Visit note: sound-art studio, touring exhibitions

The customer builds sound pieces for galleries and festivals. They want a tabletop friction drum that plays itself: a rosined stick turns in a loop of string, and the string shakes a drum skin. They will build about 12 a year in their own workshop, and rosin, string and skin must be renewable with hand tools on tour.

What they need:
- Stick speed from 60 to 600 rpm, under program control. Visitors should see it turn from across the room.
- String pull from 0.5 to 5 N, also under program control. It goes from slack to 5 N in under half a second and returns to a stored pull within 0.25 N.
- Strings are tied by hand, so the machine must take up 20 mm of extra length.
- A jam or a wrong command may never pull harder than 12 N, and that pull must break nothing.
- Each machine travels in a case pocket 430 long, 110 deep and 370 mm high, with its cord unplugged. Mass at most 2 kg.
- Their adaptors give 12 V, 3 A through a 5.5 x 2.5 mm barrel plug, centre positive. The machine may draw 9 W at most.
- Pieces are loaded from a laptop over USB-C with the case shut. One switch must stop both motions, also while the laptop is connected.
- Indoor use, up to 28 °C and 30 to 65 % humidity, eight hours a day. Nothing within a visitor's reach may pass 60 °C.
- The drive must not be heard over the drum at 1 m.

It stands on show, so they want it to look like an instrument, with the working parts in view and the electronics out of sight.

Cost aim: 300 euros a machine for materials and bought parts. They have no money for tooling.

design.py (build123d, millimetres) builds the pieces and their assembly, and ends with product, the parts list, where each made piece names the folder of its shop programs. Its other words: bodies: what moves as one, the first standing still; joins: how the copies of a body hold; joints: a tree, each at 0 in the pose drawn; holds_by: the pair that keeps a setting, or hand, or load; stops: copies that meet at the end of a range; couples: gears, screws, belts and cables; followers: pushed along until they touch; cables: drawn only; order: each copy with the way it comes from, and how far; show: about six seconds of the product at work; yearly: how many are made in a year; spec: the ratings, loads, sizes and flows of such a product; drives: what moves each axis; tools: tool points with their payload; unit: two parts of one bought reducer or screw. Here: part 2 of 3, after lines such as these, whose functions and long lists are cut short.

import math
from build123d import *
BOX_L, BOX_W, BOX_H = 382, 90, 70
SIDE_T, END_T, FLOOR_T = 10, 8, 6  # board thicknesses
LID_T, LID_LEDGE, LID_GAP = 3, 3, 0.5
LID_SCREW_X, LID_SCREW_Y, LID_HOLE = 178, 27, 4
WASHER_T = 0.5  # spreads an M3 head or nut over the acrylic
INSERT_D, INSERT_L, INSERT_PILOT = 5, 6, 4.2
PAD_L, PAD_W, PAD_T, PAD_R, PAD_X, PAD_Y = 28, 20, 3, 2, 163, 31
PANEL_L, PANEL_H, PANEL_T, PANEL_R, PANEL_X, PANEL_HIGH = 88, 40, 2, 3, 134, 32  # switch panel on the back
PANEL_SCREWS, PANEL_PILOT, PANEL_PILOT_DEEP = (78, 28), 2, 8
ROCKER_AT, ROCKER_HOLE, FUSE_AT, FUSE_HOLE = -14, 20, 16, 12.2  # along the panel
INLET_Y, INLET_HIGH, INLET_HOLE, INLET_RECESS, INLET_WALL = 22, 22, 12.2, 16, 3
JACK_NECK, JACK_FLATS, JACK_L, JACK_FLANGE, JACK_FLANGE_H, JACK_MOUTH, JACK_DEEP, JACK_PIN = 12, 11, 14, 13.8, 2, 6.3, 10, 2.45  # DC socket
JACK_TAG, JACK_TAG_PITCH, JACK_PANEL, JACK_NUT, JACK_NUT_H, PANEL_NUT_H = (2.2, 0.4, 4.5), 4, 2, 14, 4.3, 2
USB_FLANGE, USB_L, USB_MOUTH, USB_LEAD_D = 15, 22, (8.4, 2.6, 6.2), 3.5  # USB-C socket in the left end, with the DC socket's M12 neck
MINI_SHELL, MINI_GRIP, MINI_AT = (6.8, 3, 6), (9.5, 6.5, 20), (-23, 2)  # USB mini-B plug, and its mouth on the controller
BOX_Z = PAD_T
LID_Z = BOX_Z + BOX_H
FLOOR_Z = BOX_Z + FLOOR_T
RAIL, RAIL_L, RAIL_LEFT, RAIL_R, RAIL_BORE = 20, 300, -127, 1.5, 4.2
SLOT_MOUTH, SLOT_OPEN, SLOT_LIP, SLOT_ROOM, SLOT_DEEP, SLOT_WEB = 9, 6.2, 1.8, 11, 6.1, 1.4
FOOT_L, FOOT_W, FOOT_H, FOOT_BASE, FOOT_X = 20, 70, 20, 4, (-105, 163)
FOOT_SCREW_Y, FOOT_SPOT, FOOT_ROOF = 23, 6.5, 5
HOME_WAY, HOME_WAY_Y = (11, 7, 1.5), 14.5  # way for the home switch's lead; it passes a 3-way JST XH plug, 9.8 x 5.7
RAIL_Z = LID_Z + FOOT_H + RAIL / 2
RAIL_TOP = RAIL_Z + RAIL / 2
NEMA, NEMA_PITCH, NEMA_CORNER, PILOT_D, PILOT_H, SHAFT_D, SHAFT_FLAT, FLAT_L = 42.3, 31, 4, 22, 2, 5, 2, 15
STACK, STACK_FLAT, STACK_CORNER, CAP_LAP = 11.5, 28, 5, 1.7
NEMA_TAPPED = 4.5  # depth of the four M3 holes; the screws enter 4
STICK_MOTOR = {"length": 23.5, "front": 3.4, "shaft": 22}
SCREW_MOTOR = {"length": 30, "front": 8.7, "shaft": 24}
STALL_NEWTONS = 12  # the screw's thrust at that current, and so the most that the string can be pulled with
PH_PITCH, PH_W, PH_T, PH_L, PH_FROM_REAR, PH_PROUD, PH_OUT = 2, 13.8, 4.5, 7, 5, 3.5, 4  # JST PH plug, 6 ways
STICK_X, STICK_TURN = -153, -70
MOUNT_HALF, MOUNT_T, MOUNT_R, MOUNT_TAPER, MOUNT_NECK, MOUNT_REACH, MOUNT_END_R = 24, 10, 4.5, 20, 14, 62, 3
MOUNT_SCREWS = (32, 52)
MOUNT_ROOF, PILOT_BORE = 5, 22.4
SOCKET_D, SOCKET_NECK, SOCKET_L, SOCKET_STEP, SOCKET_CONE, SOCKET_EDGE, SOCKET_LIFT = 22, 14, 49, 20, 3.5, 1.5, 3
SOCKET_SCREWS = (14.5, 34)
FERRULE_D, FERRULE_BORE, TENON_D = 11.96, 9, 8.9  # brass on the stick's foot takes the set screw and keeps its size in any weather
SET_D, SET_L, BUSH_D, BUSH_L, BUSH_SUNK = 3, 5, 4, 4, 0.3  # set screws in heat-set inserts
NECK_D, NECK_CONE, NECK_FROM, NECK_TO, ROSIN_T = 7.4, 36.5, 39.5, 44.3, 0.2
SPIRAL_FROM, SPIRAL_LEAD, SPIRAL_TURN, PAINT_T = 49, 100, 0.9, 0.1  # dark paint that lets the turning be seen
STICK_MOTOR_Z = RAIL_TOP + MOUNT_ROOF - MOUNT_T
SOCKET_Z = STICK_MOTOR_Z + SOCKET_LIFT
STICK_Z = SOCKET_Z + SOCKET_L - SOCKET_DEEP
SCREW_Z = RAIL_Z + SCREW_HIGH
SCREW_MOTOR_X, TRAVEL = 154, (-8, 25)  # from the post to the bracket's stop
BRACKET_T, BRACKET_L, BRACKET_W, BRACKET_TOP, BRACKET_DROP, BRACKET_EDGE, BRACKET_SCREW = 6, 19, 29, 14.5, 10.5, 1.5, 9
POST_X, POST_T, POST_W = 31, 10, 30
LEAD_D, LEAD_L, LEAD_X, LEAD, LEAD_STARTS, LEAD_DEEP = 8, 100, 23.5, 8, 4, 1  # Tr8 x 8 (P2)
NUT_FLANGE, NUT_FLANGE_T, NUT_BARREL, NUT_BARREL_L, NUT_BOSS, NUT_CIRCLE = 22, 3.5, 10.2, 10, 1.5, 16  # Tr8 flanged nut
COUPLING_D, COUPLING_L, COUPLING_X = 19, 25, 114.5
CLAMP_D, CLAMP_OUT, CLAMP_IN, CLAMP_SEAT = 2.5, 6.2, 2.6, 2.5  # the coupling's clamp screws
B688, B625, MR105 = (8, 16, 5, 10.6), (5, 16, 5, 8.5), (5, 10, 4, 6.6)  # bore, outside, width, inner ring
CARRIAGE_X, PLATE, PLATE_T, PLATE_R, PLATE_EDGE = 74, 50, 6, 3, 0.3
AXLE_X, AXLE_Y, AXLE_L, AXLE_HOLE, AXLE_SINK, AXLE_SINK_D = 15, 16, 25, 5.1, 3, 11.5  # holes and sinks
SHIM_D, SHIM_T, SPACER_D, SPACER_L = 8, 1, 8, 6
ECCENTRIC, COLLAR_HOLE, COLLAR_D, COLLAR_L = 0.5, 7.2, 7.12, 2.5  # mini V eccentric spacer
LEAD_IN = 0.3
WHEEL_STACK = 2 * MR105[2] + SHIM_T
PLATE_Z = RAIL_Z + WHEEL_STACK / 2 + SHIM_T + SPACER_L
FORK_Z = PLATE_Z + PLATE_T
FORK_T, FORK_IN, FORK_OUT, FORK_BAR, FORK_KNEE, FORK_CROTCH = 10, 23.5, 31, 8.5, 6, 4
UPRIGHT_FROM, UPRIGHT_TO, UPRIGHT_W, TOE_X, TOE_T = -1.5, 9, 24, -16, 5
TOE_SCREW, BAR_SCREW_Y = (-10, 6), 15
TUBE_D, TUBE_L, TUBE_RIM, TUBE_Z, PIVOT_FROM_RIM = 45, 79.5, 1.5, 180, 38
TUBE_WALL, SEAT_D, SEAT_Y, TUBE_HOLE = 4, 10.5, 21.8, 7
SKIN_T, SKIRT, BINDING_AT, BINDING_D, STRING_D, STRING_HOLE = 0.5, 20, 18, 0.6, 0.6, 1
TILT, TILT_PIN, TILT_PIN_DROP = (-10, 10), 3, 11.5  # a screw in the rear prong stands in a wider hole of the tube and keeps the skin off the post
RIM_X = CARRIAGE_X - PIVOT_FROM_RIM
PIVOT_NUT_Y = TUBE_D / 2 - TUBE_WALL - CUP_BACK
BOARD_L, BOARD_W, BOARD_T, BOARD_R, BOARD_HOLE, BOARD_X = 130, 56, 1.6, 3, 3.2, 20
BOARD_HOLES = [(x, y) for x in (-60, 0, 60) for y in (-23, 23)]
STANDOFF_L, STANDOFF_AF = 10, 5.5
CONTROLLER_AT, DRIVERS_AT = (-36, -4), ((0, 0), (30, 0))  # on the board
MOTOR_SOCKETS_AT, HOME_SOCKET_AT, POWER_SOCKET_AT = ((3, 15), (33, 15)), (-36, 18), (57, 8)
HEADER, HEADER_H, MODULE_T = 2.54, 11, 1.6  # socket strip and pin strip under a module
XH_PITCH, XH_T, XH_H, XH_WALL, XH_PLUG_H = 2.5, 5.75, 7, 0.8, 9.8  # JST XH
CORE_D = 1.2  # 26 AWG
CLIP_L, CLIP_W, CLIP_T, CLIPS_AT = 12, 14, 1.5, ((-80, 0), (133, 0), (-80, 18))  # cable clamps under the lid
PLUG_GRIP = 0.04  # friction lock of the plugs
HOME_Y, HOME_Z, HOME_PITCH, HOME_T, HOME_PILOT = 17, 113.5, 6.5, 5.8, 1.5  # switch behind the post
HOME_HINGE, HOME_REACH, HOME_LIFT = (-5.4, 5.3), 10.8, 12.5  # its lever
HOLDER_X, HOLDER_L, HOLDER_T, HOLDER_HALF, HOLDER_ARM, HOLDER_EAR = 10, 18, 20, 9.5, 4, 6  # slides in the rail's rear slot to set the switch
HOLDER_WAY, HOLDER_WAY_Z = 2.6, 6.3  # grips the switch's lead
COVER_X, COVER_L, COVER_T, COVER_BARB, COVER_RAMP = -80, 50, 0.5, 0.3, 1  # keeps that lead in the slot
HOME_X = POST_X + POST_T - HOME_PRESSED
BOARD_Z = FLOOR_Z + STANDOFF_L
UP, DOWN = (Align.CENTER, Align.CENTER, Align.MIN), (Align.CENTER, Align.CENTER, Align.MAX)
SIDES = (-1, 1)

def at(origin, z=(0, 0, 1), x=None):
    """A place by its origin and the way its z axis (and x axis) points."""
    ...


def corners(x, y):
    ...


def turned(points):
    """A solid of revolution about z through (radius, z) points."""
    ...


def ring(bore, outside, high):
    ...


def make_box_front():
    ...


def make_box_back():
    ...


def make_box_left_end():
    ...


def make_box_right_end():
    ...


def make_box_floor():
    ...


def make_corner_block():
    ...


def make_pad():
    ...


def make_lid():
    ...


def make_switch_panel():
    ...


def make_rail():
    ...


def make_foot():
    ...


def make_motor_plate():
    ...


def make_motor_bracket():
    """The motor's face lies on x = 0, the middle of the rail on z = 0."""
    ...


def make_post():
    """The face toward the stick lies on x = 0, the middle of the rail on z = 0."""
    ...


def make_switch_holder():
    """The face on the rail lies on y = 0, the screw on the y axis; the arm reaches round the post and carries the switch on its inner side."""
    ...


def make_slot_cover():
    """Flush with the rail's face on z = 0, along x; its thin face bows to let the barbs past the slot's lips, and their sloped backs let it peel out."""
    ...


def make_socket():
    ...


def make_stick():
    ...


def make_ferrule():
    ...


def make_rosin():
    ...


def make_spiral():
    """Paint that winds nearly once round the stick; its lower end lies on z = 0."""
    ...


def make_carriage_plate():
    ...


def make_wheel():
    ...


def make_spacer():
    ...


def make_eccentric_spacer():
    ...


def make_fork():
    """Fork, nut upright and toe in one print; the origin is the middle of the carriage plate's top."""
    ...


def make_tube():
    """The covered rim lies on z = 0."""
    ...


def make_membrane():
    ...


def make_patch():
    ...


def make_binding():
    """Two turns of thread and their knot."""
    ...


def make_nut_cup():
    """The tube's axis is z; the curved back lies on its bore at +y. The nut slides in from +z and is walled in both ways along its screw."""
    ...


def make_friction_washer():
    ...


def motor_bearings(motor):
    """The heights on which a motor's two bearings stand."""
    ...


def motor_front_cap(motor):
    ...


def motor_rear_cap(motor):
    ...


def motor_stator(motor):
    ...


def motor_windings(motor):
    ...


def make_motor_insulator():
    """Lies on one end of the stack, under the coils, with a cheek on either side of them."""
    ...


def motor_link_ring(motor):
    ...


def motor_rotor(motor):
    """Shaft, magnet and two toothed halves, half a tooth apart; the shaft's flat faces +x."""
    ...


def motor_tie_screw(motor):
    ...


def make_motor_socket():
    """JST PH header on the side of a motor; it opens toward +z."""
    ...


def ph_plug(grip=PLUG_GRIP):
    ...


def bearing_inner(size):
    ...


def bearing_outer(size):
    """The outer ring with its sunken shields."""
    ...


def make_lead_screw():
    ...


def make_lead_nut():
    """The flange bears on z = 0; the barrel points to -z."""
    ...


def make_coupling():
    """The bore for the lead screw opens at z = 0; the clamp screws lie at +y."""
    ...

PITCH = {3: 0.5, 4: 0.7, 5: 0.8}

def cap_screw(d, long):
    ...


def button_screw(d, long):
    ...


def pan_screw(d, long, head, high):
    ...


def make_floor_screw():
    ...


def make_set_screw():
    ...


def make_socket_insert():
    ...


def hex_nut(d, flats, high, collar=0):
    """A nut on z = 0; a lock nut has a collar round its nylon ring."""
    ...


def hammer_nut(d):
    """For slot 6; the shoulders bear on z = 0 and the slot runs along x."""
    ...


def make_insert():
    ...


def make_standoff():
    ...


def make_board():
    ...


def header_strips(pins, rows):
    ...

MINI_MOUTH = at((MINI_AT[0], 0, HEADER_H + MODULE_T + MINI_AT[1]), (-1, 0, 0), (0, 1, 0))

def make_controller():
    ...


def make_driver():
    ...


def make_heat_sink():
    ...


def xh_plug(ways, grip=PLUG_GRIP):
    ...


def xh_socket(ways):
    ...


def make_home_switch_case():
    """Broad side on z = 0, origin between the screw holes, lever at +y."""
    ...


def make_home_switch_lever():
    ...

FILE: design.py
def make_power_switch_body():
    """The bezel seats on z = 0."""
    r = ROCKER_HOLE / 2 - 0.15
    with BuildPart() as body:
        Cylinder(11.5, 2, align=UP)
        fillet(body.edges().group_by(Axis.Z)[-1], 1)
        Cylinder(r, 14, align=DOWN)
        with BuildSketch(Plane.XZ):
            Polygon((r - 1, -13), (r - 0.2, -13), (r + 0.8, -PANEL_T - 0.6), (r + 0.8, -PANEL_T), (r - 1, -PANEL_T), align=None)
            mirror(about=Plane.YZ)
        extrude(amount=2.5, both=True)  # sprung wings
        Sphere(8.4, mode=Mode.SUBTRACT)
        with Locations((0, 0, -14)), GridLocations(0, 7, 1, 2):
            Box(4.8, 0.8, 8, align=DOWN)  # tabs
    return body.part


def make_power_switch_rocker():
    with BuildPart() as rocker:
        Sphere(8.3)
        with Locations(Location((0, 0, 0), (10, 0, 0))):
            Box(20, 20, 7, mode=Mode.INTERSECT)
    return rocker.part


def make_fuse_holder():
    with BuildPart() as holder:
        add(turned([(0, -28), (5, -28), (5, -10), (6, -10), (6, 0), (7.5, 0), (7.5, 2), (6, 2), (6, 6), (0, 6)]))
        with Locations((0, 0, 6)):
            Box(9, 1.2, 1.5, align=DOWN, mode=Mode.SUBTRACT)  # coin slot of the fuse's cap
        with Locations((0, 0, -28)), GridLocations(0, 7, 1, 2):
            Box(2.8, 0.5, 5, align=DOWN)  # tags
    return holder.part


def make_inlet():
    """For a 5.5 x 2.5 barrel plug; the flange seats on z = 0."""
    with BuildPart() as body:
        Cylinder(JACK_NECK / 2, JACK_L, align=DOWN)
        Box(JACK_NECK, JACK_FLATS, 2 * JACK_L, mode=Mode.INTERSECT)
        Cylinder(JACK_FLANGE / 2, JACK_FLANGE_H, align=UP)
        chamfer(body.edges().group_by(Axis.Z)[-1], 0.5)
        with Locations((0, 0, JACK_FLANGE_H)):
            Cylinder(JACK_MOUTH / 2, JACK_DEEP, align=DOWN, mode=Mode.SUBTRACT)
    return body.part


def make_inlet_contacts():
    """Centre pin, and the tags of sleeve, pin and switch."""
    wide, thick, long = JACK_TAG
    with BuildPart() as metal:
        with Locations((0, 0, JACK_FLANGE_H - JACK_DEEP)):
            Cylinder(JACK_PIN / 2, JACK_DEEP - 1, align=UP)
        fillet(metal.edges().group_by(Axis.Z)[-1], 0.3 * JACK_PIN)
        for y in (0, -JACK_TAG_PITCH, JACK_TAG_PITCH):
            with Locations((0, y, -JACK_L - long / 2)):
                Box(wide, thick, long)
            with Locations(Location((0, y, -JACK_L - 0.65 * long), (90, 0, 0))):
                Cylinder(0.28 * wide, 2, mode=Mode.SUBTRACT)
    return metal.part


def make_inlet_nut():
    with BuildPart() as nut:
        with BuildSketch(Plane.XY.offset(-JACK_PANEL)):
            RegularPolygon(JACK_NUT / 2, 6, major_radius=False, rotation=30)
            Circle(JACK_NECK / 2 + 0.02, mode=Mode.SUBTRACT)
        extrude(amount=-JACK_NUT_H)
    return nut.part


def make_supply_plug():
    bore = (JACK_PIN - PLUG_GRIP) / 2
    return turned([(bore, -7.5), (2.75, -7.5), (2.75, 2), (4.75, 2), (4.75, 14), (3.1, 21), (0, 21), (0, 1.5), (bore, 1.5)])


def make_usb_socket():
    """USB-C; the flange seats on z = 0."""
    wide, high, deep = USB_MOUTH
    with BuildPart() as socket:
        add(turned([(0, -USB_L), (USB_LEAD_D, -USB_L), (JACK_NECK / 2, -JACK_L), (JACK_NECK / 2, 0), (USB_FLANGE / 2, 0),
                    (USB_FLANGE / 2, JACK_FLANGE_H - 0.5), (USB_FLANGE / 2 - 0.5, JACK_FLANGE_H), (0, JACK_FLANGE_H)]))
        with BuildSketch(Plane.XY.offset(JACK_FLANGE_H)):
            SlotOverall(wide, high)
            Rectangle(6.7, 0.7, mode=Mode.SUBTRACT)  # tongue
        extrude(amount=-deep, mode=Mode.SUBTRACT)
    return socket.part


def make_usb_plug():
    """Mini-B; the shell points to -z from the socket's mouth. The grip passes the M12 nut and the hole in the box."""
    wide, high, deep = MINI_SHELL
    with BuildPart() as plug:
        with BuildSketch():
            RectangleRounded(*MINI_GRIP[:2], 2)
        extrude(amount=MINI_GRIP[2])
        Box(wide + PLUG_GRIP, high, deep, align=DOWN)
    return plug.part


def make_cable_clamp():
    """Sticks to z = 0 and hangs below it; the cores pass along x, side by side."""
    with BuildPart() as clamp:
        Box(CLIP_L, CLIP_W, CLIP_T, align=DOWN)
        Box(CLIP_L / 2, CLIP_W - 2 * CLIP_T, 2 * CLIP_T + CORE_D, align=DOWN)
        with Locations((0, 0, -CLIP_T)):
            Box(CLIP_L, 6 * CORE_D, CORE_D, align=DOWN, mode=Mode.SUBTRACT)
    return clamp.part


def motor_places(place, motor):
    """Where the small parts of a motor stand: bearings, wave washer, insulators, tie screws, socket and plug."""
    front, rear = motor_bearings(motor)
    socket = place * at((0, -NEMA / 2, PH_FROM_REAR - motor["length"]), (0, -1, 0), (1, 0, 0))
    return {"bearings": [place * Pos(0, 0, z) for z in (front, rear)], "washer": place * Pos(0, 0, rear - 0.5),
            "insulators": [place * Pos(0, 0, -motor["front"]), place * at((0, 0, -motor["front"] - STACK), (0, 0, -1), (1, 0, 0))],
            "ties": [place * at((x, y, 2.2 - motor["length"]), (0, 0, -1)) for x, y in corners(NEMA_PITCH / 2, NEMA_PITCH / 2)],
            "socket": socket, "plug": socket * Pos(0, 0, PH_PROUD + PH_OUT - PH_L)}


STICK_MOTOR_AT = Location((STICK_X, 0, STICK_MOTOR_Z), (0, 0, 90))
SCREW_MOTOR_AT = at((SCREW_MOTOR_X, 0, SCREW_Z), (-1, 0, 0), (0, -1, 0))
PANEL_AT = at((PANEL_X, BOX_W / 2 + PANEL_T, BOX_Z + PANEL_HIGH), (0, 1, 0), (1, 0, 0))
INLET_AT = at((BOX_L / 2 - END_T + INLET_WALL, INLET_Y, BOX_Z + INLET_HIGH), (1, 0, 0), (0, 1, 0))
USB_AT = at((END_T - INLET_WALL - BOX_L / 2, -INLET_Y, BOX_Z + INLET_HIGH), (-1, 0, 0), (0, 1, 0))
HOME_AT = at((HOME_X, HOME_Y, HOME_Z), (0, 1, 0), (0, 0, 1))
ON_BOARD = Pos(BOARD_X, 0, BOARD_Z + BOARD_T)
USB_PLUG_AT = ON_BOARD * Pos(*CONTROLLER_AT) * MINI_MOUTH
AXLES = [(CARRIAGE_X + x, y) for y in (-AXLE_Y, AXLE_Y) for x in (-AXLE_X, AXLE_X)]
SLOT_NUT_IN = RAIL / 2 - SLOT_LIP

if __name__ == "__main__":
    stick_parts, screw_parts = motor_places(STICK_MOTOR_AT, STICK_MOTOR), motor_places(SCREW_MOTOR_AT, SCREW_MOTOR)
    spin = Location((STICK_X, 0, 0), (0, 0, STICK_TURN))
    on_screw = lambda x: at((x, 0, SCREW_Z), (1, 0, 0), (0, 0, -1))
    on_tube = lambda x, way=1: at((x, 0, TUBE_Z), (way, 0, 0), (0, 0, -1))
    on_pivot = lambda y, way: at((CARRIAGE_X, y, TUBE_Z), (0, way, 0), (1, 0, 0))
    in_side_slot = lambda x, y: at((x, y, RAIL_Z), (0, y, 0), (1, 0, 0))
    lid_screws, pads = corners(LID_SCREW_X, LID_SCREW_Y), corners(PAD_X, PAD_Y)
    board_holes = [(BOARD_X + x, y) for x, y in BOARD_HOLES]
    foot_screws = [(x, s * FOOT_SCREW_Y) for x in FOOT_X for s in SIDES]
    nema_holes = corners(NEMA_PITCH / 2, NEMA_PITCH / 2)
    wheel_bearings = [(x, y, RAIL_Z + z) for x, y in AXLES for z in (-WHEEL_STACK / 2, SHIM_T / 2)]
    post_screw, bracket_screw = POST_X + POST_T / 2, SCREW_MOTOR_X - BRACKET_SCREW

    block, insert, pad, foot, standoff, floor_screw = make_corner_block(), make_insert(), make_pad(), make_foot(), make_standoff(), make_floor_screw()
    wheel, spacer, eccentric, friction_washer, set_screw = make_wheel(), make_spacer(), make_eccentric_spacer(), make_friction_washer(), make_set_screw()
    driver, heat_sink, motor_socket, motor_plug = make_driver(), make_heat_sink(), make_motor_socket(), ph_plug()
    m3x10, m3x12, m3x14, m3x16, m4x10, clamp_screw = (cap_screw(*size) for size in ((3, 10), (3, 12), (3, 14), (3, 16), (4, 10), (CLAMP_D, 6)))
    b4x10, b4x20, b5x10, axle = (button_screw(*size) for size in ((4, 10), (4, 20), (5, 10), (5, AXLE_L)))
    board_screw, panel_screw, switch_screw = pan_screw(3, 6, 5.6, 2.4), pan_screw(2.9, 9.5, 5.6, 2.4), pan_screw(1.8, 10, 3.4, 1.4)
    nut, pivot_nut, axle_nut = hex_nut(3, 5.5, 2.4, 1.6), hex_nut(4, 7, 3.2, 1.8), hex_nut(5, 8, 3.2, 1.8)
    socket_insert, cable_clamp, panel_nut = make_socket_insert(), make_cable_clamp(), hex_nut(JACK_NECK, 14, PANEL_NUT_H)
    hammer4, hammer5, washer, shim = hammer_nut(4), hammer_nut(5), ring(3.2, 7, WASHER_T), ring(AXLE_HOLE, SHIM_D, SHIM_T)
    wheel_inner, wheel_outer, motor_inner, motor_outer = bearing_inner(MR105), bearing_outer(MR105), bearing_inner(B625), bearing_outer(B625)
    wave_washer, insulator, stick_tie, screw_tie = ring(12, 15.8, 0.5), make_motor_insulator(), motor_tie_screw(STICK_MOTOR), motor_tie_screw(SCREW_MOTOR)
    strips, lead_socket, lead_plug, nut_cup = header_strips(8, 5), xh_socket(4), xh_plug(4), make_nut_cup()

    assembly = Compound(children=[
        Pos(0, 0, BOX_Z) * make_box_floor(),  # Box floor-1
        at((0, -BOX_W / 2, BOX_Z), (0, 1, 0), (-1, 0, 0)) * make_box_front(),  # Box front-1
        at((0, BOX_W / 2, BOX_Z), (0, -1, 0), (1, 0, 0)) * make_box_back(),  # Box back-1
        at((-BOX_L / 2, 0, BOX_Z), (1, 0, 0), (0, 1, 0)) * make_box_left_end(),  # Box left end-1
        at((BOX_L / 2, 0, BOX_Z), (-1, 0, 0), (0, -1, 0)) * make_box_right_end(),  # Box right end-1
        *[Pos(x, y, LID_Z - LID_T) * block for x, y in lid_screws],  # Corner block
        *[Pos(x, y, LID_Z - LID_T) * insert for x, y in lid_screws],  # Insert
        *[Pos(x, y, 0) * pad for x, y in pads],  # Pad
        Pos(0, 0, LID_Z - LID_T) * make_lid(),  # Lid-1
        *[Pos(x, y, LID_Z) * washer for x, y in lid_screws],  # Lid washer
        *[Pos(x, y, LID_Z + WASHER_T) * m3x10 for x, y in lid_screws],  # Lid screw
        *[Pos(x, y, LID_Z - LID_T) * cable_clamp for x, y in CLIPS_AT],  # Cable clamp

        PANEL_AT * make_switch_panel(),  # Switch panel-1
        *[PANEL_AT * Pos(x, y) * panel_screw for x, y in corners(PANEL_SCREWS[0] / 2, PANEL_SCREWS[1] / 2)],  # Panel screw
        PANEL_AT * Pos(ROCKER_AT, 0) * make_power_switch_body(),  # Power switch body-1
        PANEL_AT * Pos(ROCKER_AT, 0) * make_power_switch_rocker(),  # Power switch rocker-1
        PANEL_AT * Pos(FUSE_AT, 0) * make_fuse_holder(),  # Fuse holder-1
        PANEL_AT * Pos(FUSE_AT, 0, -PANEL_T - PANEL_NUT_H) * panel_nut,  # Panel nut-1
        INLET_AT * make_inlet(),  # Inlet-1
        INLET_AT * make_inlet_contacts(),  # Inlet contacts-1
        INLET_AT * Pos(0, 0, JACK_PANEL - INLET_WALL) * make_inlet_nut(),  # Inlet nut-1
        INLET_AT * make_supply_plug(),  # Supply plug-1
        USB_AT * make_usb_socket(),  # USB socket-1
        USB_AT * Pos(0, 0, -INLET_WALL - PANEL_NUT_H) * panel_nut,  # Panel nut-2
        USB_PLUG_AT * make_usb_plug(),  # USB plug-1

        *[Pos(x, y, FLOOR_Z) * standoff for x, y in board_holes],  # Standoff
        *[at((x, y, BOX_Z), (0, 0, -1)) * floor_screw for x, y in board_holes],  # Floor screw
        Pos(BOARD_X, 0, BOARD_Z) * make_board(),  # Board-1
        *[Pos(x, y, BOARD_Z + BOARD_T) * board_screw for x, y in board_holes],  # Board screw
        ON_BOARD * Pos(*CONTROLLER_AT) * header_strips(15, 6),  # Controller headers-1
        ON_BOARD * Pos(*CONTROLLER_AT) * make_controller(),  # Controller-1
        *[ON_BOARD * Pos(x, y) * strips for x, y in DRIVERS_AT],  # Driver headers
        *[ON_BOARD * Pos(x, y) * driver for x, y in DRIVERS_AT],  # Driver
        *[ON_BOARD * Pos(x, y, HEADER_H + MODULE_T) * heat_sink for x, y in DRIVERS_AT],  # Heat sink
        *[ON_BOARD * Pos(x, y) * lead_socket for x, y in MOTOR_SOCKETS_AT],  # Lead socket
        *[ON_BOARD * Pos(x, y) * lead_plug for x, y in MOTOR_SOCKETS_AT],  # Lead plug
        ON_BOARD * Pos(*HOME_SOCKET_AT) * xh_socket(3),  # Home socket-1
        ON_BOARD * Pos(*HOME_SOCKET_AT) * xh_plug(3),  # Home plug-1
        ON_BOARD * Pos(*POWER_SOCKET_AT) * xh_socket(2),  # Power socket-1
        ON_BOARD * Pos(*POWER_SOCKET_AT) * xh_plug(2),  # Power plug-1

        Pos(RAIL_LEFT, 0, RAIL_Z) * make_rail(),  # Rail-1
        *[Pos(x, 0, LID_Z) * foot for x in FOOT_X],  # Foot
        *[at((x, 0, RAIL_Z - SLOT_NUT_IN), (0, 0, -1), (1, 0, 0)) * hammer5 for x in FOOT_X],  # Hammer nut M5
        *[at((x, 0, LID_Z + FOOT_H - FOOT_ROOF), (0, 0, -1)) * b5x10 for x in FOOT_X],  # Rail screw
        *[Pos(x, y, LID_Z + FOOT_BASE) * m3x12 for x, y in foot_screws],  # Foot screw
        *[at((x, y, LID_Z - LID_T), (0, 0, -1)) * washer for x, y in foot_screws],  # Washer
        *[at((x, y, LID_Z - LID_T - WASHER_T), (0, 0, -1)) * nut for x, y in foot_screws],  # Foot nut

        Pos(STICK_X, 0, STICK_MOTOR_Z) * make_motor_plate(),  # Motor plate-1
        *[Pos(STICK_X + x, 0, RAIL_Z + SLOT_NUT_IN) * hammer5 for x in MOUNT_SCREWS],  # Hammer nut M5
        *[Pos(STICK_X + x, 0, RAIL_TOP + MOUNT_ROOF) * b5x10 for x in MOUNT_SCREWS],  # Rail screw
        *[Pos(STICK_X + x, y, STICK_MOTOR_Z + MOUNT_T) * m3x14 for x, y in nema_holes],  # Stick motor screw
        STICK_MOTOR_AT * motor_front_cap(STICK_MOTOR),  # Stick motor front cap-1
        STICK_MOTOR_AT * motor_stator(STICK_MOTOR),  # Stick motor stator-1
        STICK_MOTOR_AT * motor_windings(STICK_MOTOR),  # Stick motor windings-1
        *[place * insulator for place in stick_parts["insulators"]],  # Stick motor insulator
        STICK_MOTOR_AT * motor_link_ring(STICK_MOTOR),  # Stick motor link ring-1
        STICK_MOTOR_AT * motor_rear_cap(STICK_MOTOR),  # Stick motor rear cap-1
        spin * Pos(0, 0, STICK_MOTOR_Z) * motor_rotor(STICK_MOTOR),  # Stick motor rotor-1
        *[place * motor_outer for place in stick_parts["bearings"]],  # Stick motor bearing outer
        *[place * motor_inner for place in stick_parts["bearings"]],  # Stick motor bearing inner
        stick_parts["washer"] * wave_washer,  # Stick motor wave washer-1
        *[place * stick_tie for place in stick_parts["ties"]],  # Stick motor tie
        stick_parts["socket"] * motor_socket,  # Stick motor socket-1
        stick_parts["plug"] * motor_plug,  # Motor plug-1
        spin * Pos(0, 0, SOCKET_Z) * make_socket(),  # Socket-1
        *[spin * at((d / 2 - BUSH_SUNK, 0, SOCKET_Z + z), (1, 0, 0)) * socket_insert for d, z in zip((SOCKET_NECK, SOCKET_D), SOCKET_SCREWS)],  # Socket insert
        *[spin * at((r + SET_L, 0, SOCKET_Z + z), (1, 0, 0)) * set_screw for r, z in zip((SHAFT_FLAT, FERRULE_D / 2), SOCKET_SCREWS)],  # Set screw
        spin * Pos(0, 0, STICK_Z) * make_ferrule(),  # Ferrule-1
        spin * Pos(0, 0, STICK_Z) * make_stick(),  # Stick-1
        spin * Pos(0, 0, STICK_Z + NECK_FROM) * make_rosin(),  # Rosin-1
        spin * Pos(0, 0, STICK_Z + SPIRAL_FROM) * make_spiral(),  # Spiral-1

        Pos(SCREW_MOTOR_X, 0, RAIL_Z) * make_motor_bracket(),  # Motor bracket-1
        *[in_side_slot(bracket_screw, s * SLOT_NUT_IN) * hammer5 for s in SIDES],  # Hammer nut M5
        *[in_side_slot(bracket_screw, s * BRACKET_W / 2) * b5x10 for s in SIDES],  # Bracket screw
        *[SCREW_MOTOR_AT * Pos(x, y, BRACKET_T) * m3x10 for x, y in nema_holes],  # Tension motor screw
        SCREW_MOTOR_AT * motor_front_cap(SCREW_MOTOR),  # Tension motor front cap-1
        SCREW_MOTOR_AT * motor_stator(SCREW_MOTOR),  # Tension motor stator-1
        SCREW_MOTOR_AT * motor_windings(SCREW_MOTOR),  # Tension motor windings-1
        *[place * insulator for place in screw_parts["insulators"]],  # Tension motor insulator
        SCREW_MOTOR_AT * motor_link_ring(SCREW_MOTOR),  # Tension motor link ring-1
        SCREW_MOTOR_AT * motor_rear_cap(SCREW_MOTOR),  # Tension motor rear cap-1
        SCREW_MOTOR_AT * Rot(0, 0, 180) * motor_rotor(SCREW_MOTOR),  # Tension motor rotor-1
        *[place * motor_outer for place in screw_parts["bearings"]],  # Tension motor bearing outer
        *[place * motor_inner for place in screw_parts["bearings"]],  # Tension motor bearing inner
        screw_parts["washer"] * wave_washer,  # Tension motor wave washer-1
        *[place * screw_tie for place in screw_parts["ties"]],  # Tension motor tie
        screw_parts["socket"] * motor_socket,  # Tension motor socket-1
        screw_parts["plug"] * motor_plug,  # Motor plug-2
        on_screw(COUPLING_X) * make_coupling(),  # Coupling-1
        *[on_screw(COUPLING_X) * at((CLAMP_SEAT, CLAMP_OUT, z), (1, 0, 0)) * clamp_screw for z in (CLAMP_IN, COUPLING_L - CLAMP_IN)],  # Coupling screw
        on_screw(LEAD_X) * make_lead_screw(),  # Lead screw-1

        Pos(POST_X, 0, RAIL_Z) * make_post(),  # Post-1
        on_screw(POST_X + LEAD_IN) * bearing_outer(B688),  # Tip bearing outer-1
        on_screw(POST_X + LEAD_IN) * bearing_inner(B688),  # Tip bearing inner-1
        *[in_side_slot(post_screw, s * SLOT_NUT_IN) * hammer4 for s in SIDES],  # Hammer nut M4
        *[in_side_slot(post_screw, s * POST_W / 2) * b4x10 for s in SIDES],  # Post screw
        Pos(HOLDER_X, RAIL / 2, RAIL_Z) * make_switch_holder(),  # Switch holder-1
        in_side_slot(HOLDER_X, SLOT_NUT_IN) * hammer5,  # Hammer nut M5
        in_side_slot(HOLDER_X, RAIL / 2 + HOLDER_T) * axle,  # Holder screw-1
        in_side_slot(COVER_X, RAIL / 2) * make_slot_cover(),  # Slot cover-1
        HOME_AT * make_home_switch_case(),  # Home switch case-1
        HOME_AT * make_home_switch_lever(),  # Home switch lever-1
        *[HOME_AT * at((s * HOME_PITCH / 2, 0, 0), (0, 0, -1)) * switch_screw for s in SIDES],  # Switch screw

        Pos(CARRIAGE_X, 0, PLATE_Z) * make_carriage_plate(),  # Carriage plate-1
        *[Pos(x, y, FORK_Z - AXLE_SINK) * axle for x, y in AXLES],  # Axle
        *[at((CARRIAGE_X + s * (AXLE_X - ECCENTRIC), -AXLE_Y, PLATE_Z), x=(s, 0, 0)) * eccentric for s in SIDES],  # Eccentric spacer
        *[Pos(x, y, PLATE_Z - SPACER_L) * spacer for x, y in AXLES[2:]],  # Spacer
        *[Pos(x, y, RAIL_Z + WHEEL_STACK / 2) * shim for x, y in AXLES],  # Shim
        *[Pos(x, y, RAIL_Z - SHIM_T / 2) * shim for x, y in AXLES],  # Wheel shim
        *[Pos(x, y, RAIL_Z) * wheel for x, y in AXLES],  # Wheel
        *[Pos(place) * wheel_outer for place in wheel_bearings],  # Wheel bearing outer
        *[Pos(place) * wheel_inner for place in wheel_bearings],  # Wheel bearing inner
        *[at((x, y, RAIL_Z - WHEEL_STACK / 2), (0, 0, -1), (1, 0, 0)) * axle_nut for x, y in AXLES],  # Axle nut
        Pos(CARRIAGE_X, 0, FORK_Z) * make_fork(),  # Fork-1
        *[Pos(CARRIAGE_X + TOE_SCREW[0], s * TOE_SCREW[1], FORK_Z + TOE_T) * m4x10 for s in SIDES],  # Toe screw
        *[Pos(CARRIAGE_X, s * BAR_SCREW_Y, FORK_Z + FORK_BAR) * m3x16 for s in SIDES],  # Fork screw
        on_screw(CARRIAGE_X + UPRIGHT_TO) * make_lead_nut(),  # Lead nut-1
        *[at((CARRIAGE_X + UPRIGHT_FROM, s * NUT_CIRCLE / 2, SCREW_Z), (-1, 0, 0)) * m3x14 for s in SIDES],  # Nut screw
        on_pivot(FORK_OUT, 1) * Pos(0, TILT_PIN_DROP) * socket_insert,  # Stop insert-1
        on_pivot(FORK_OUT, 1) * Pos(0, TILT_PIN_DROP) * m3x16,  # Stop screw-1

        on_tube(RIM_X) * make_tube(),  # Tube-1
        on_tube(RIM_X, -1) * make_membrane(),  # Membrane-1
        on_tube(RIM_X) * make_patch(),  # Patch-1
        on_tube(RIM_X + BINDING_AT) * Rot(0, 0, -90) * make_binding(),  # Binding-1
        *[on_pivot(s * SEAT_Y, s) * friction_washer for s in SIDES],  # Friction washer
        *[on_pivot(s * FORK_OUT, s) * b4x20 for s in SIDES],  # Pivot screw
        *[on_tube(CARRIAGE_X) * Rot(0, 0, turn) * nut_cup for turn in (180, 0)],  # Nut cup
        *[on_pivot(s * PIVOT_NUT_Y, -s) * pivot_nut for s in SIDES],  # Pivot nut
    ])


def copies(name, *numbers):
    return [f"{name}-{n}" for n in numbers]


def made(name, material, finish, **more):
    return {name: {"folder": name.lower().replace(" ", "_"), "material": material, "finish": finish, **more}}


def bought(name, sold_as, finish, material=None, grams=None, **more):
    return {name: {"bought": sold_as, "finish": finish, **({"material": material, "grams": grams} if material else {}), **more}}


def thread(d, start, end, male=False, pitch=None):
    return {"male": male, "d": d, "pitch": pitch or PITCH[d], "from": start, "to": end}


def motor_pieces(name, sold_as, motor, cap_grams):
    holes = [thread(3, [x, y, 0], [x, y, -NEMA_TAPPED]) for x, y in corners(NEMA_PITCH / 2, NEMA_PITCH / 2)]
    return {**bought(f"{name} front cap", sold_as, "#a4a6a6 paint", "die-cast aluminium", cap_grams[0], threads=holes),
            **bought(f"{name} rear cap", sold_as, "#a4a6a6 paint", "die-cast aluminium", cap_grams[1]),
            **bought(f"{name} stator", sold_as, "black paint", "laminated steel", 62),
            **bought(f"{name} windings", sold_as, "copper", "copper", 18),
            **bought(f"{name} insulator", sold_as, WHITE, "PA6", 0.4),
            **bought(f"{name} link ring", sold_as, "green plastic", "FR4", 0.9),
            **bought(f"{name} rotor", sold_as, "ground steel", "steel", 30),
            **bought(f"{name} bearing outer", sold_as, "ground steel", "bearing steel", 3.5),
            **bought(f"{name} bearing inner", sold_as, "ground steel", "bearing steel", 1.3),
            **bought(f"{name} wave washer", sold_as, "blackened steel", "spring steel", 0.2),
            **bought(f"{name} tie", sold_as, "zinc steel", "steel", 1.2),
            **bought(f"{name} socket", sold_as, "#dcdcd6 plastic", "PA6", 0.5)}


def motor_case(name):
    return [*[f"{name} {part}-1" for part in ("front cap", "stator", "windings", "link ring", "rear cap", "wave washer", "socket")],
            *copies(f"{name} insulator", 1, 2), *copies(f"{name} bearing outer", 1, 2), *copies(f"{name} tie", *FOUR)]


def motor_shaft(name):
    return [f"{name} rotor-1", *copies(f"{name} bearing inner", 1, 2)]


def put(what, way=None, travel=30, **more):
    return {"put": [what] if isinstance(what, str) else what, **({"from": way, "travel": travel} if way else {}), **more}


def group(name, *steps):
    return {"group": name, "steps": list(steps)}


def wheel_unit(n):
    return [f"Wheel-{n}", f"Wheel shim-{n}", *copies("Wheel bearing outer", 2 * n - 1, 2 * n), *copies("Wheel bearing inner", 2 * n - 1, 2 * n)]


def run(body, *points):
    """Points of a cable on one body, each with the way that the cable runs there."""
    return [[body, list(point), list(way)] for point, way in points]


def cores(name, colours, starts, way, socket, pins):
    """The cores of a lead, each from its own terminal to its own pin of a board plug; between these they lie side by side."""
    aside = lambda k: [((x, y + (k - (len(colours) - 1) / 2) * CORE_D, z), heading) for (x, y, z), heading in way]
    return [{"name": f"{name}, core {k + 1}", "d": CORE_D, "finish": f"{colour} plastic", "through": run("frame", start, *aside(k), on_plug(socket, pin))}
            for k, (colour, start, pin) in enumerate(zip(colours, starts, pins))]


def clamped_loop(clamp, way, y):
    """Through a clamp under the lid, then a loop at y that lets the lid be lifted a hand's breadth with the lead plugged in."""
    x, z, on, back = clamp[0], LID_Z - LID_T - CLIP_T - CORE_D / 2, (way, 0, 0), (-way, 0, 0)
    return [((x - way * 20, clamp[1], z - 5), on), *[((x + s * way * CLIP_L / 2, clamp[1], z), on) for s in SIDES],
            ((x + way * 20, (clamp[1] + y) / 2, 58), BELOW), ((x + way * 5, y, 48), back), ((x - way * 14, y, 32), BELOW),
            ((x + way * 5, y, 16), on), ((x + way * 27, y, 34), (way * 0.4, 0, 1)), ((x + way * 48, y, 53), on)]


def motor_pins(plug, heading):
    """Pins 1, 3, 4 and 6 of a motor's plug: one coil lies between 1 and 4, the other between 3 and 6."""
    return [((plug[0], pin * PH_PITCH, plug[2]), heading) for pin in (-2.5, -0.5, 0.5, 2.5)]


def coil(centre, way, radius, turns, long):
    """The turns of a knot about a line along x."""
    steps = 4 * turns
    return [((centre[0] + way * long * (k / steps - 0.5), centre[1] + radius * math.cos(k * math.pi / 2), centre[2] + radius * math.sin(k * math.pi / 2)),
             (way * long / turns, -math.tau * radius * math.sin(k * math.pi / 2), math.tau * radius * math.cos(k * math.pi / 2))) for k in range(steps + 1)]


ABOVE, BELOW, LEFT, RIGHT, FRONT, BACK = [0, 0, 1], [0, 0, -1], [-1, 0, 0], [1, 0, 0], [0, -1, 0], [0, 1, 0]
SET_WAY = [math.cos(math.radians(STICK_TURN)), math.sin(math.radians(STICK_TURN)), 0]
FOUR, SIX = (1, 2, 3, 4), (1, 2, 3, 4, 5, 6)
BLACK, BROWN, BLACK_STEEL, WHITE = "#18191b plastic", "#8f7352 plastic", "blackened steel", "#ecebe4 plastic"
OILED = "#cfa561 bamboo"
PHASE_COLOURS = ("black", "#5a1612", "#14301c", "#161f45")
COIL_PINS = (-1.5, 0.5, -0.5, 1.5)  # the middle cores cross, so that each coil reaches two neighbouring pins of the board
LEAD_SET = "lead screw Tr8 x 8 (P2, four starts), 100 long, with flanged brass nut"
COUPLING = "helical beam coupling 19 x 25, clamp type, bores 5 and 8"
WHEEL = "mini V wheel for V-slot, acetal, 15.3 x 8.8, assembled on two ball bearings MR105ZZ with their shim"
HOME_SWITCH = "subminiature microswitch with lever, 13 x 6, 3 A, solder tags"
POWER_SWITCH = "round rocker switch, hole 20, on-off, 6 A 250 V"
INLET = "DC barrel socket, panel 5.5 x 2.5, M12, 24 V 5 A"
CONTROLLER = "Arduino Nano module, 5 V, with its socket strips"
DRIVER = "TMC2209 StepStick stepper driver module, 28 V 1.4 A, with its socket strips and heat sink"

NECK_Z = STICK_Z + (NECK_FROM + NECK_TO) / 2
LOOP_R = NECK_D / 2 + ROSIN_T + STRING_D / 2 + 0.25
KNOT = (STICK_X + 17, 0, 175.5)
PLUG_Z = BOARD_Z + BOARD_T + XH_PLUG_H
STICK_PLUG = (STICK_X + NEMA / 2 + PH_PROUD + PH_OUT, 0, STICK_MOTOR_Z - STICK_MOTOR["length"] + PH_FROM_REAR)
SCREW_PLUG = (SCREW_MOTOR_X + SCREW_MOTOR["length"] - PH_FROM_REAR, 0, SCREW_Z - NEMA / 2 - PH_PROUD - PH_OUT)
on_plug = lambda place, pin=0: ((BOARD_X + place[0] + pin * XH_PITCH, place[1], PLUG_Z), BELOW)
tag = lambda place, x, y, z: tuple((place * Pos(x, y, z)).position)

product = {
    "name": "String friction drum machine",
    "yearly": 12,
    "pieces": {
        **made("Box front", "bamboo", OILED), **made("Box back", "bamboo", OILED),
        **made("Box left end", "bamboo", OILED, folder="box_end"), **made("Box right end", "bamboo", OILED, folder="box_end"),
        **made("Box floor", "plywood", "plywood"), **made("Corner block", "bamboo", "bamboo"),
        **made("Pad", "rubber", "black rubber"), **made("Lid", "acrylic", "#26272a plastic"),
        **made("Switch panel", "aluminium 5052-H32", "black anodised"),
        **made("Rail", "aluminium 6063-T6", "black anodised"), **made("Foot", "PETG", BLACK),
        **made("Motor plate", "PETG", BLACK), **made("Motor bracket", "PETG", BROWN), **made("Post", "PETG", BROWN),
        **made("Switch holder", "PETG", BLACK), **made("Socket", "acetal (POM)", BLACK),
        **made("Stick", "oak", "#8d7044 oak"), **made("Ferrule", "brass C360", "brass"),
        **made("Carriage plate", "aluminium 6061-T6", "black anodised"),
        **made("Fork", "PETG", BLACK), **made("Tube", "bamboo", "bamboo"),
        **made("Membrane", "leather", "#cfcbbb leather"), **made("Patch", "leather", "#cfcbbb leather"),
        **made("Friction washer", "rubber", "black rubber"), **made("Nut cup", "PETG", BLACK), **made("Board", "FR4", "green"),

        **motor_pieces("Stick motor", "NEMA stepper motor 17, 42 x 23.5, D shaft 5, 0.14 N m, 1 A", STICK_MOTOR, (9, 19)),
        **motor_pieces("Tension motor", "NEMA stepper motor 17, 42 x 30, D shaft 5, 0.29 N m, 1.5 A", SCREW_MOTOR, (23, 23)),

        **bought("Lead screw", LEAD_SET, "stainless steel", "stainless steel 304", 31),
        **bought("Lead nut", LEAD_SET, "brass", "brass", 12,
                 threads=[thread(3, [0, s * NUT_CIRCLE / 2, 0], [0, s * NUT_CIRCLE / 2, NUT_FLANGE_T]) for s in SIDES]),
        **bought("Coupling", COUPLING, "polished aluminium", "aluminium", 14),
        **bought("Coupling screw", COUPLING, BLACK_STEEL, "steel", 0.5),
        **bought("Tip bearing outer", "BEARING 688", "ground steel"), **bought("Tip bearing inner", "BEARING 688", "ground steel"),
        **bought("Wheel", WHEEL, BLACK, "acetal (POM)", 1.2), **bought("Wheel shim", WHEEL, "stainless steel", "steel", 0.2),
        **bought("Wheel bearing outer", WHEEL, "ground steel", "bearing steel", 0.8), **bought("Wheel bearing inner", WHEEL, "ground steel", "bearing steel", 0.4),
        **bought("Spacer", "aluminium round spacer M5 x 6, plain, outside 8", "aluminium", "aluminium", 0.5),
        **bought("Eccentric spacer", "eccentric spacer for mini V wheels, hexagon 8 x 6, bore 5, for a hole of 7.2", "stainless steel", "stainless steel 303", 2),
        **bought("Slot cover", "cover strip for profile 20, slot 6, black PP, 50 long", BLACK, "PP", 0.5),
        **bought("Rosin", "bow rosin (pine resin), melted on", "#8a5c20 plastic", "resin", 0.03),
        **bought("Spiral", "matt black paint (acrylic resin), brushed on", "black paint", "resin", 0.2),
        **bought("Binding", "waxed linen thread 0.6", "#3a2622 fabric", "linen thread", 0.1),

        # Screws that bear on prints are drawn to about 11 MPa under the head: M3 to 0.1 N m, M4 to 0.25, M5 to 0.5. Under a washer the acrylic gets 6.5 MPa.
        **bought("Lid screw", "ISO4762 M3x10", BLACK_STEEL), **bought("Tension motor screw", "ISO4762 M3x10", BLACK_STEEL),
        **bought("Stick motor screw", "ISO4762 M3x14", BLACK_STEEL), **bought("Nut screw", "ISO4762 M3x14", BLACK_STEEL),
        **bought("Fork screw", "ISO4762 M3x16", BLACK_STEEL), **bought("Toe screw", "ISO4762 M4x10", "stainless steel"),
        **bought("Post screw", "ISO7380 M4x10", "stainless steel"), **bought("Foot screw", "ISO4762 M3x12", BLACK_STEEL),
        **bought("Pivot screw", "ISO7380 M4x20", BLACK_STEEL), **bought("Bracket screw", "ISO7380 M5x10", BLACK_STEEL),
        **bought("Rail screw", "ISO7380 M5x10", BLACK_STEEL), **bought("Axle", "ISO7380 M5x25", "zinc steel"),
        **bought("Holder screw", "ISO7380 M5x25", "zinc steel"), **bought("Lid washer", "ISO7089 M3", BLACK_STEEL),
        **bought("Stop screw", "ISO4762 M3x16", BLACK_STEEL), **bought("Stop insert", "INSERT M3x4", "brass"),
        **bought("Set screw", "ISO4026 M3x5", "stainless steel"), **bought("Socket insert", "INSERT M3x4", "brass"),  # the set screws go in with thread lock
        **bought("Floor screw", "ISO10642 M3x10", "zinc steel"),
        **bought("Board screw", "ISO7045 M3x6", "zinc steel"), **bought("Panel screw", "TAPPING 2.9x9.5", BLACK_STEEL),
        **bought("Switch screw", "thread-forming screw for plastics 1.8 x 10", BLACK_STEEL, "steel", 0.2, threads=[thread(1.8, [0, 0, 0], [0, 0, -10], True, -0.8)]),
        **bought("Foot nut", "ISO10511 M3", "zinc steel"), **bought("Pivot nut", "ISO10511 M4", "zinc steel"), **bought("Washer", "ISO7089 M3", "zinc steel"),
        **bought("Axle nut", "low nylon-insert lock nut M5, DIN 985", "zinc steel", "steel", 1.2, threads=[thread(5, [0, 0, 0], [0, 0, 5])]),
        **bought("Panel nut", "thin panel nut M12x1, hexagon 14, 2 thick, brass", "nickel", "brass", 1, threads=[thread(12, [0, 0, 0], [0, 0, PANEL_NUT_H], pitch=1)]),
        **bought("Shim", "shim ring 5 x 8 x 1, steel", "stainless steel", "steel", 0.2),
        **bought("Hammer nut M4", "hammer nut for profile 20, slot 6, M4, steel", "zinc steel", "mild steel", 1.2, threads=[thread(4, [0, 0, 1.3], [0, 0, -3.1])]),
        **bought("Hammer nut M5", "hammer nut for profile 20, slot 6, M5, steel", "zinc steel", "mild steel", 1.0, threads=[thread(5, [0, 0, 1.3], [0, 0, -3.1])]),
        **bought("Insert", "slotted threaded insert for wood M3 x 6, brass", "brass", "brass", 0.6,
                 threads=[thread(3, [0, 0, 0], [0, 0, -INSERT_L]), thread(INSERT_D, [0, 0, 0], [0, 0, -INSERT_L], True, -1)]),
        **bought("Standoff", "hexagon standoff M3 x 10, female-female, 5.5 across flats, brass", "brass", "brass", 1.76,
                 threads=[thread(3, [0, 0, z], [0, 0, STANDOFF_L / 2]) for z in (0, STANDOFF_L)]),

        **bought("Controller", CONTROLLER, "#1c4f8f plastic", "FR4", 5), **bought("Controller headers", CONTROLLER, BLACK, "PBT", 4),
        **bought("Driver", DRIVER, "#b02a24 plastic", "FR4", 1.5), **bought("Driver headers", DRIVER, BLACK, "PBT", 2),
        **bought("Heat sink", DRIVER, "aluminium", "aluminium", 1.4),
        **bought("Lead socket", "JST XH board socket, 4 ways, 3 A", WHITE, "PA6", 0.5), **bought("Lead plug", "JST XH plug, 4 ways, 3 A", WHITE, "PA6", 0.4),
        **bought("Home socket", "JST XH board socket, 3 ways, 3 A", WHITE, "PA6", 0.4), **bought("Home plug", "JST XH plug, 3 ways, 3 A", WHITE, "PA6", 0.3),
        **bought("Power socket", "JST XH board socket, 2 ways, 3 A", WHITE, "PA6", 0.3), **bought("Power plug", "JST XH plug, 2 ways, 3 A", WHITE, "PA6", 0.2),
        **bought("Motor plug", "JST PH plug, 6 ways, 2 A", WHITE, "PA6", 0.4),
        **bought("Home switch case", HOME_SWITCH, BLACK, "PBT", 0.5), **bought("Home switch lever", HOME_SWITCH, "stainless steel", "stainless steel 301", 0.1),
        **bought("Power switch body", POWER_SWITCH, BLACK, "PA6", 4.1), **bought("Power switch rocker", POWER_SWITCH, BLACK, "PC", 1.6),
        **bought("Fuse holder", "panel fuse holder 5 x 20, M12, with slow fuse 2 A", BLACK, "PBT", 6, threads=[thread(12, [0, 0, 0], [0, 0, -10], True, 1)]),
        **bought("Inlet", INLET, BLACK, "PA6", 2, threads=[thread(JACK_NECK, [0, 0, 0], [0, 0, -JACK_L], True, 1)]),
        **bought("Inlet contacts", INLET, "nickel", "brass", 0.55),
        **bought("Inlet nut", INLET, "nickel", "brass", 2.1, threads=[thread(JACK_NECK, [0, 0, -JACK_PANEL], [0, 0, -JACK_PANEL - JACK_NUT_H], pitch=1)]),
        **bought("USB socket", "USB-C panel socket M12 of a USB 2.0 lead, 0.15 m, 5 V 0.5 A", BLACK, "PVC", 4, threads=[thread(JACK_NECK, [0, 0, 0], [0, 0, -JACK_L], True, 1)]),
        **bought("USB plug", "USB mini-B plug of a USB 2.0 lead, 0.15 m, 5 V 0.5 A", BLACK, "PVC", 2),
        **bought("Cable clamp", "self-adhesive clamp for flat cable, 12 x 14, nylon", WHITE, "PA6", 0.4),
        **bought("Supply plug", "DC plug 5.5 x 2.5 of the power supply 12 V 3 A", BLACK, "PVC", 4),
    },
    "bodies": {
        "frame": ["Box floor-1"],
        "stick": [*motor_shaft("Stick motor"), "Socket-1", *copies("Socket insert", 1, 2), *copies("Set screw", 1, 2), "Ferrule-1", "Stick-1", "Rosin-1", "Spiral-1"],
        "screw": [*motor_shaft("Tension motor"), "Coupling-1", *copies("Coupling screw", 1, 2), "Lead screw-1", "Tip bearing inner-1"],
        "carriage": ["Carriage plate-1", "Fork-1", "Lead nut-1", *copies("Axle", *FOUR), *copies("Axle nut", *FOUR), *copies("Shim", *FOUR),
                     *copies("Wheel shim", *FOUR), *copies("Wheel bearing inner", *range(1, 9)), "Stop insert-1", "Stop screw-1",
                     *[c for name in ("Eccentric spacer", "Spacer", "Toe screw", "Fork screw", "Nut screw") for c in copies(name, 1, 2)]],
        **{f"wheel {n}": [f"Wheel-{n}", *copies("Wheel bearing outer", 2 * n - 1, 2 * n)] for n in FOUR},
        "drum": ["Tube-1", "Membrane-1", "Patch-1", "Binding-1", *[c for name in ("Friction washer", "Nut cup", "Pivot screw", "Pivot nut") for c in copies(name, 1, 2)]],
        "home lever": ["Home switch lever-1"],
        "rocker": ["Power switch rocker-1"],
    },
    "joins": [
        *[[board, other, "glue"] for board in ("Box front-1", "Box back-1") for other in ("Box floor-1", "Box left end-1", "Box right end-1")],
        *[[end, "Box floor-1", "glue"] for end in ("Box left end-1", "Box right end-1")],
        *[[f"Corner block-{n}", "Box left end-1" if n < 3 else "Box right end-1", "glue"] for n in FOUR],
        *[[f"Corner block-{n}", "Box front-1" if n % 2 else "Box back-1", "glue"] for n in FOUR],
        *[[f"Pad-{n}", "Box floor-1", "glue"] for n in FOUR],
        *[[f"Cable clamp-{n}", "Lid-1", "glue"] for n in (1, 2, 3)],
        ["Power switch body-1", "Switch panel-1", "snap"], ["Slot cover-1", "Rail-1", "snap"],
        ["Supply plug-1", "Inlet contacts-1", "press"], ["USB plug-1", "Controller-1", "press"],  # spring contacts hold them, and a hand pulls them out
        *[[part, "Board-1", "solder"] for part in ("Controller headers-1", *copies("Driver headers", 1, 2), *copies("Lead socket", 1, 2), "Home socket-1", "Power socket-1")],
        # The JST plugs hold by a friction lock and come out by hand
        *[[f"{name} plug-{n}", f"{name} socket-{n}", "press"] for name, n in (("Lead", 1), ("Lead", 2), ("Home", 1), ("Power", 1))],
        ["Motor plug-1", "Stick motor socket-1", "press"], ["Motor plug-2", "Tension motor socket-1", "press"],
        ["Rosin-1", "Stick-1", "glue"],  # melted on, and renewed as it wears
        ["Ferrule-1", "Stick-1", "glue"],
        ["Spiral-1", "Stick-1", "glue"],  # paint
        *[[f"Socket insert-{n}", "Socket-1", "press"] for n in (1, 2)], ["Stop insert-1", "Fork-1", "press"],  # knurled and melted in
        ["Coupling-1", "Tension motor rotor-1", "clamp"], ["Coupling-1", "Lead screw-1", "clamp"],
        ["Tip bearing outer-1", "Post-1", "glue"],
        ["Membrane-1", "Tube-1", "glue"], ["Patch-1", "Membrane-1", "glue"], ["Binding-1", "Membrane-1", "tie"],
        *[[f"{name}-{n}", "Tube-1", "glue"] for name in ("Nut cup", "Friction washer") for n in (1, 2)],
        *[[f"Pivot nut-{n}", f"Nut cup-{n}", "glue"] for n in (1, 2)],  # a dab keeps it in its slot while the screw is out
    ],
    "joints": [
        {"name": "spin", "type": "hinge", "on": "frame", "moves": "stick", "at": [STICK_X, 0, STICK_MOTOR_Z], "axis": ABOVE},
        {"name": "tension", "type": "slide", "on": "frame", "moves": "carriage", "at": [CARRIAGE_X, 0, RAIL_Z], "axis": RIGHT, "range": TRAVEL},
        {"name": "lead screw", "type": "hinge", "on": "frame", "moves": "screw", "at": [SCREW_MOTOR_X, 0, SCREW_Z], "axis": RIGHT},
        *[{"name": f"roll {n}", "type": "hinge", "on": "carriage", "moves": f"wheel {n}", "at": [x, y, RAIL_Z], "axis": ABOVE} for n, (x, y) in zip(FOUR, AXLES)],
        {"name": "tilt", "type": "hinge", "on": "carriage", "moves": "drum", "at": [CARRIAGE_X, 0, TUBE_Z], "axis": BACK, "range": TILT,
         "holds_by": ["Friction washer-1", "Fork-1"]},
        {"name": "home", "type": "hinge", "on": "frame", "moves": "home lever", "at": tag(HOME_AT, *HOME_HINGE, HOME_T / 2), "axis": FRONT, "range": [0, 10.5]},
        {"name": "power", "type": "hinge", "on": "frame", "moves": "rocker", "at": tag(PANEL_AT, ROCKER_AT, 0, 0), "axis": LEFT, "range": [0, 20],
         "holds_by": ["Power switch rocker-1", "Power switch body-1"]},
    ],
    "stops": [
        {"joint": "tension", "at": TRAVEL[0], "between": ["Carriage plate-1", "Post-1"]},
        {"joint": "tension", "at": TRAVEL[1], "between": ["Spacer-2", "Motor bracket-1"]},
        *[{"joint": "tilt", "at": end, "between": ["Tube-1", "Stop screw-1"]} for end in TILT],
    ],
    "couples": [
        {"follows": "lead screw", "drive": "tension", "ratio": -360 / LEAD, "between": ["Lead screw-1", "Lead nut-1"], "unit": True},
        *[{"follows": f"roll {n}", "drive": "tension", "between": [f"Wheel-{n}", "Rail-1"], "friction": True} for n in FOUR],
    ],
    # The switch's own spring returns its lever. Its holder is slid until it clicks with a 0.3 feeler between plate and post, so the post takes any overrun.
    "followers": [{"joint": "home", "between": ["Home switch lever-1", "Carriage plate-1"], "toward": -1}],
    "drives": [
        # It speeds up and plays on 0.3 A, so that a loop seized on the stick is pulled with 0.042 N m / 4.2 mm = 10 N, plus what momentum adds.
        # That is 0.6 W in its 3.5 ohm windings, which warms it and its plate by about 9 K.
        {"joint": "spin", "by": ["Stick motor stator-1", "Stick motor rotor-1"], "rated": 0.03, "peak": 0.042, "speed": 3600, "brake": False},
        # The current is the overload guard: 0.18 A gives 0.035 N m, less 0.01 of detent and drag, through a lead of 8 at 62% efficiency.
        # So the motor stalls before a short string or a stop can harm anything (67 MPa in the stick's shaft), and the controller backs it off.
        {"joint": "tension", "by": ["Tension motor stator-1", "Tension motor rotor-1"], "rated": 10, "peak": STALL_NEWTONS, "speed": 10, "brake": False},
    ],
    "tools": [{"on": "Fork-1", "at": [CARRIAGE_X, -FORK_IN - 3, TUBE_Z - FORK_T], "payload_kg": 0.5}],
    # Supply rails
    #   12 V, 3 A from the adaptor: cord, inlet, 2 A fuse, rocker switch, board J1, series diode, both drivers. The rocker switch is the stop.
    #   5 V, 0.5 A from the regulator U1 through the diode D5, or from USB: controller, the drivers' logic, the home switch's pull-up.
    #   D5 keeps USB off the 12 V, so the motors are dead whenever the rocker is off.
    # Loads and inputs
    #   Stick motor, 0.3 A a phase at most: driver A2, socket J2, four-core lead through the left foot.
    #   Tension motor, 0.18 A a phase: driver A3, socket J3, four-core lead through the right foot.
    #   Drivers' serial line, for running current and motor load: controller pins A0 and A1.
    #   Home switch: controller input D9, socket J4, lead in the rail's rear slot. There are no brakes, encoders or fans.
    #   12 V present: controller input A7. After a stop it keeps the drivers off, and homes before it plays again.
    #   Notes, sequences, taught positions and firmware: USB socket in the left end, lead to the controller.
    "cables": [
        {"name": "string", "d": STRING_D, "finish": "#c9a85a plastic", "through": [
            *run("frame", (KNOT, (1, 0, -0.1)), ((KNOT[0] + 30, 0, 178), (1, 0, 0.03))),
            *run("drum", ((RIM_X - 3, 0, TUBE_Z), RIGHT), ((RIM_X + 1.2, 0, TUBE_Z), RIGHT))]},
        {"name": "string loop", "d": STRING_D, "finish": "#c9a85a plastic", "through": run(
            "frame", (KNOT, (-1, -0.25, 0.1)), ((STICK_X + 1, -LOOP_R + 0.1, NECK_Z), (-1, -0.25, 0.15)), ((STICK_X - LOOP_R, 0, NECK_Z + 0.8), (0, 1, 0.1)),
            ((STICK_X + 1, LOOP_R - 0.1, NECK_Z + 1.6), (1, -0.25, 0)), (KNOT, (1, -0.25, -0.3)))},
        {"name": "string knot and tail", "d": STRING_D, "finish": "#c9a85a plastic", "through": run(
            "frame", *coil(KNOT, 1, 1.2, 4, 5), ((-122, 0, 187), (1, 0, 1.3)), ((-117, 0, 199), (0.15, 0, 1)), ((-116, 0, 208), (0.3, 0, 1)),
            ((-113.5, 0, 213), (0, 0, 1)), ((-117, 0, 214.5), LEFT), ((-139, 0, 213), (-1, 0, -0.1)))},
        {"name": "string inner knot", "d": STRING_D, "finish": "#c9a85a plastic", "through": run("drum", *coil((RIM_X + 2, 0, TUBE_Z), 1, 0.9, 3, 2))},
        {"name": "supply cord", "d": 5.5, "finish": "black rubber", "through": run(
            "frame", (tag(INLET_AT, 0, 0, 21), (1, 0.1, -0.2)), ((255, 52, 10), (1, 0.8, -0.33)), ((290, 79, 2.8), (1, 0.55, 0)), ((325, 101, 2.8), (1, 0.8, 0)))},
        *cores("stick motor lead", PHASE_COLOURS, motor_pins(STICK_PLUG, (1, 0, -0.4)),
               [((-115, 0, 82.3), (1, 0, -1.1)), ((-108.5, 0, 71), (0.35, 0, -1)), *clamped_loop(CLIPS_AT[0], 1, 7), ((2, 13, 54), (1, 0.1, 0))],
               MOTOR_SOCKETS_AT[0], COIL_PINS),
        *cores("tension motor lead", PHASE_COLOURS, motor_pins(SCREW_PLUG, BELOW),
               [((176.8, 0, 92), (-0.12, 0, -1)), ((172.7, 0, 82), (-1, 0, -0.9)), ((167.5, 0, 72), (-0.3, 0, -1)),
                *clamped_loop(CLIPS_AT[1], -1, -12), ((62, 9, 52), (-1, 1, -0.5))],
               MOTOR_SOCKETS_AT[1], COIL_PINS),
        *cores("home switch lead", ("black", "black"), [(tag(HOME_AT, x, -4, HOME_T / 2), LEFT) for x in (-2 * HEADER, 0)],
               [*[((HOLDER_X + s * (HOLDER_L / 2 + 1), HOME_Y + HOME_T / 2, RAIL_Z + HOLDER_WAY_Z), LEFT) for s in (1, -1)], ((-14, 13, RAIL_Z + 1), (-1, -0.8, -0.3)),
                *[((x, 6.5, RAIL_Z), LEFT) for x in (COVER_X + COVER_L + 2, COVER_X - 2)], ((-96, 12, RAIL_Z), (-1, 0.45, -0.1)),
                *[((FOOT_X[0], HOME_WAY_Y, z), BELOW) for z in (88, 72)], *clamped_loop(CLIPS_AT[2], 1, 18)],
               HOME_SOCKET_AT, (0, -1)),
        {"name": "USB lead", "d": USB_LEAD_D, "finish": "black rubber", "through": run(
            "frame", (tag(USB_AT, 0, 0, -USB_L), RIGHT), ((-115, -16, 48), (1, 0.2, 0)), (tag(USB_PLUG_AT, 0, 0, MINI_GRIP[2]), RIGHT))},
        {"name": "inlet plus to fuse", "d": 1.6, "finish": "red plastic", "through": run(
            "frame", (tag(INLET_AT, 0, 0, -18.5), LEFT), ((160.5, 15, 25), FRONT), ((164.5, 4, 26), FRONT),
            ((157.3, -4, 28.8), (-1, 0, 0.4)), ((150, 4, 31.5), BACK), (tag(PANEL_AT, FUSE_AT, 3.5, -33), BACK))},
        {"name": "fuse to switch", "d": 1.6, "finish": "red plastic", "through": run(
            "frame", (tag(PANEL_AT, FUSE_AT, -3.5, -33), FRONT), ((135, 2, 38.5), LEFT), (tag(PANEL_AT, ROCKER_AT, -3.5, -22), BACK))},
        {"name": "switch to board plus", "d": 1.6, "finish": "red plastic", "through": run(
            "frame", (tag(PANEL_AT, ROCKER_AT, 3.5, -22), FRONT), ((106, 11, 36), (-1, 0, 0.5)), ((88, 9, 46), LEFT), on_plug(POWER_SOCKET_AT, -0.5))},
        {"name": "inlet minus to board", "d": 1.6, "finish": "black plastic", "through": run(
            "frame", (tag(INLET_AT, 0, -JACK_TAG_PITCH, -18.5), LEFT), ((125, 8, 22), (-1, -0.1, 0)), ((88, 7, 41), LEFT), on_plug(POWER_SOCKET_AT, 0.5))},
    ],
    "order": [
        put("Box floor-1"), put("Box left end-1", LEFT), put("Box right end-1", RIGHT),
        put(copies("Corner block", 1, 2), RIGHT), put(copies("Corner block", 3, 4), LEFT),
        put(["Inlet-1", "Inlet contacts-1"], RIGHT), put("Inlet nut-1", LEFT), put("USB socket-1", LEFT), put("Panel nut-2", RIGHT),
        put("Box front-1", FRONT), put("Box back-1", BACK),
        put(copies("Insert", *FOUR), ABOVE), put(copies("Pad", *FOUR), BELOW),
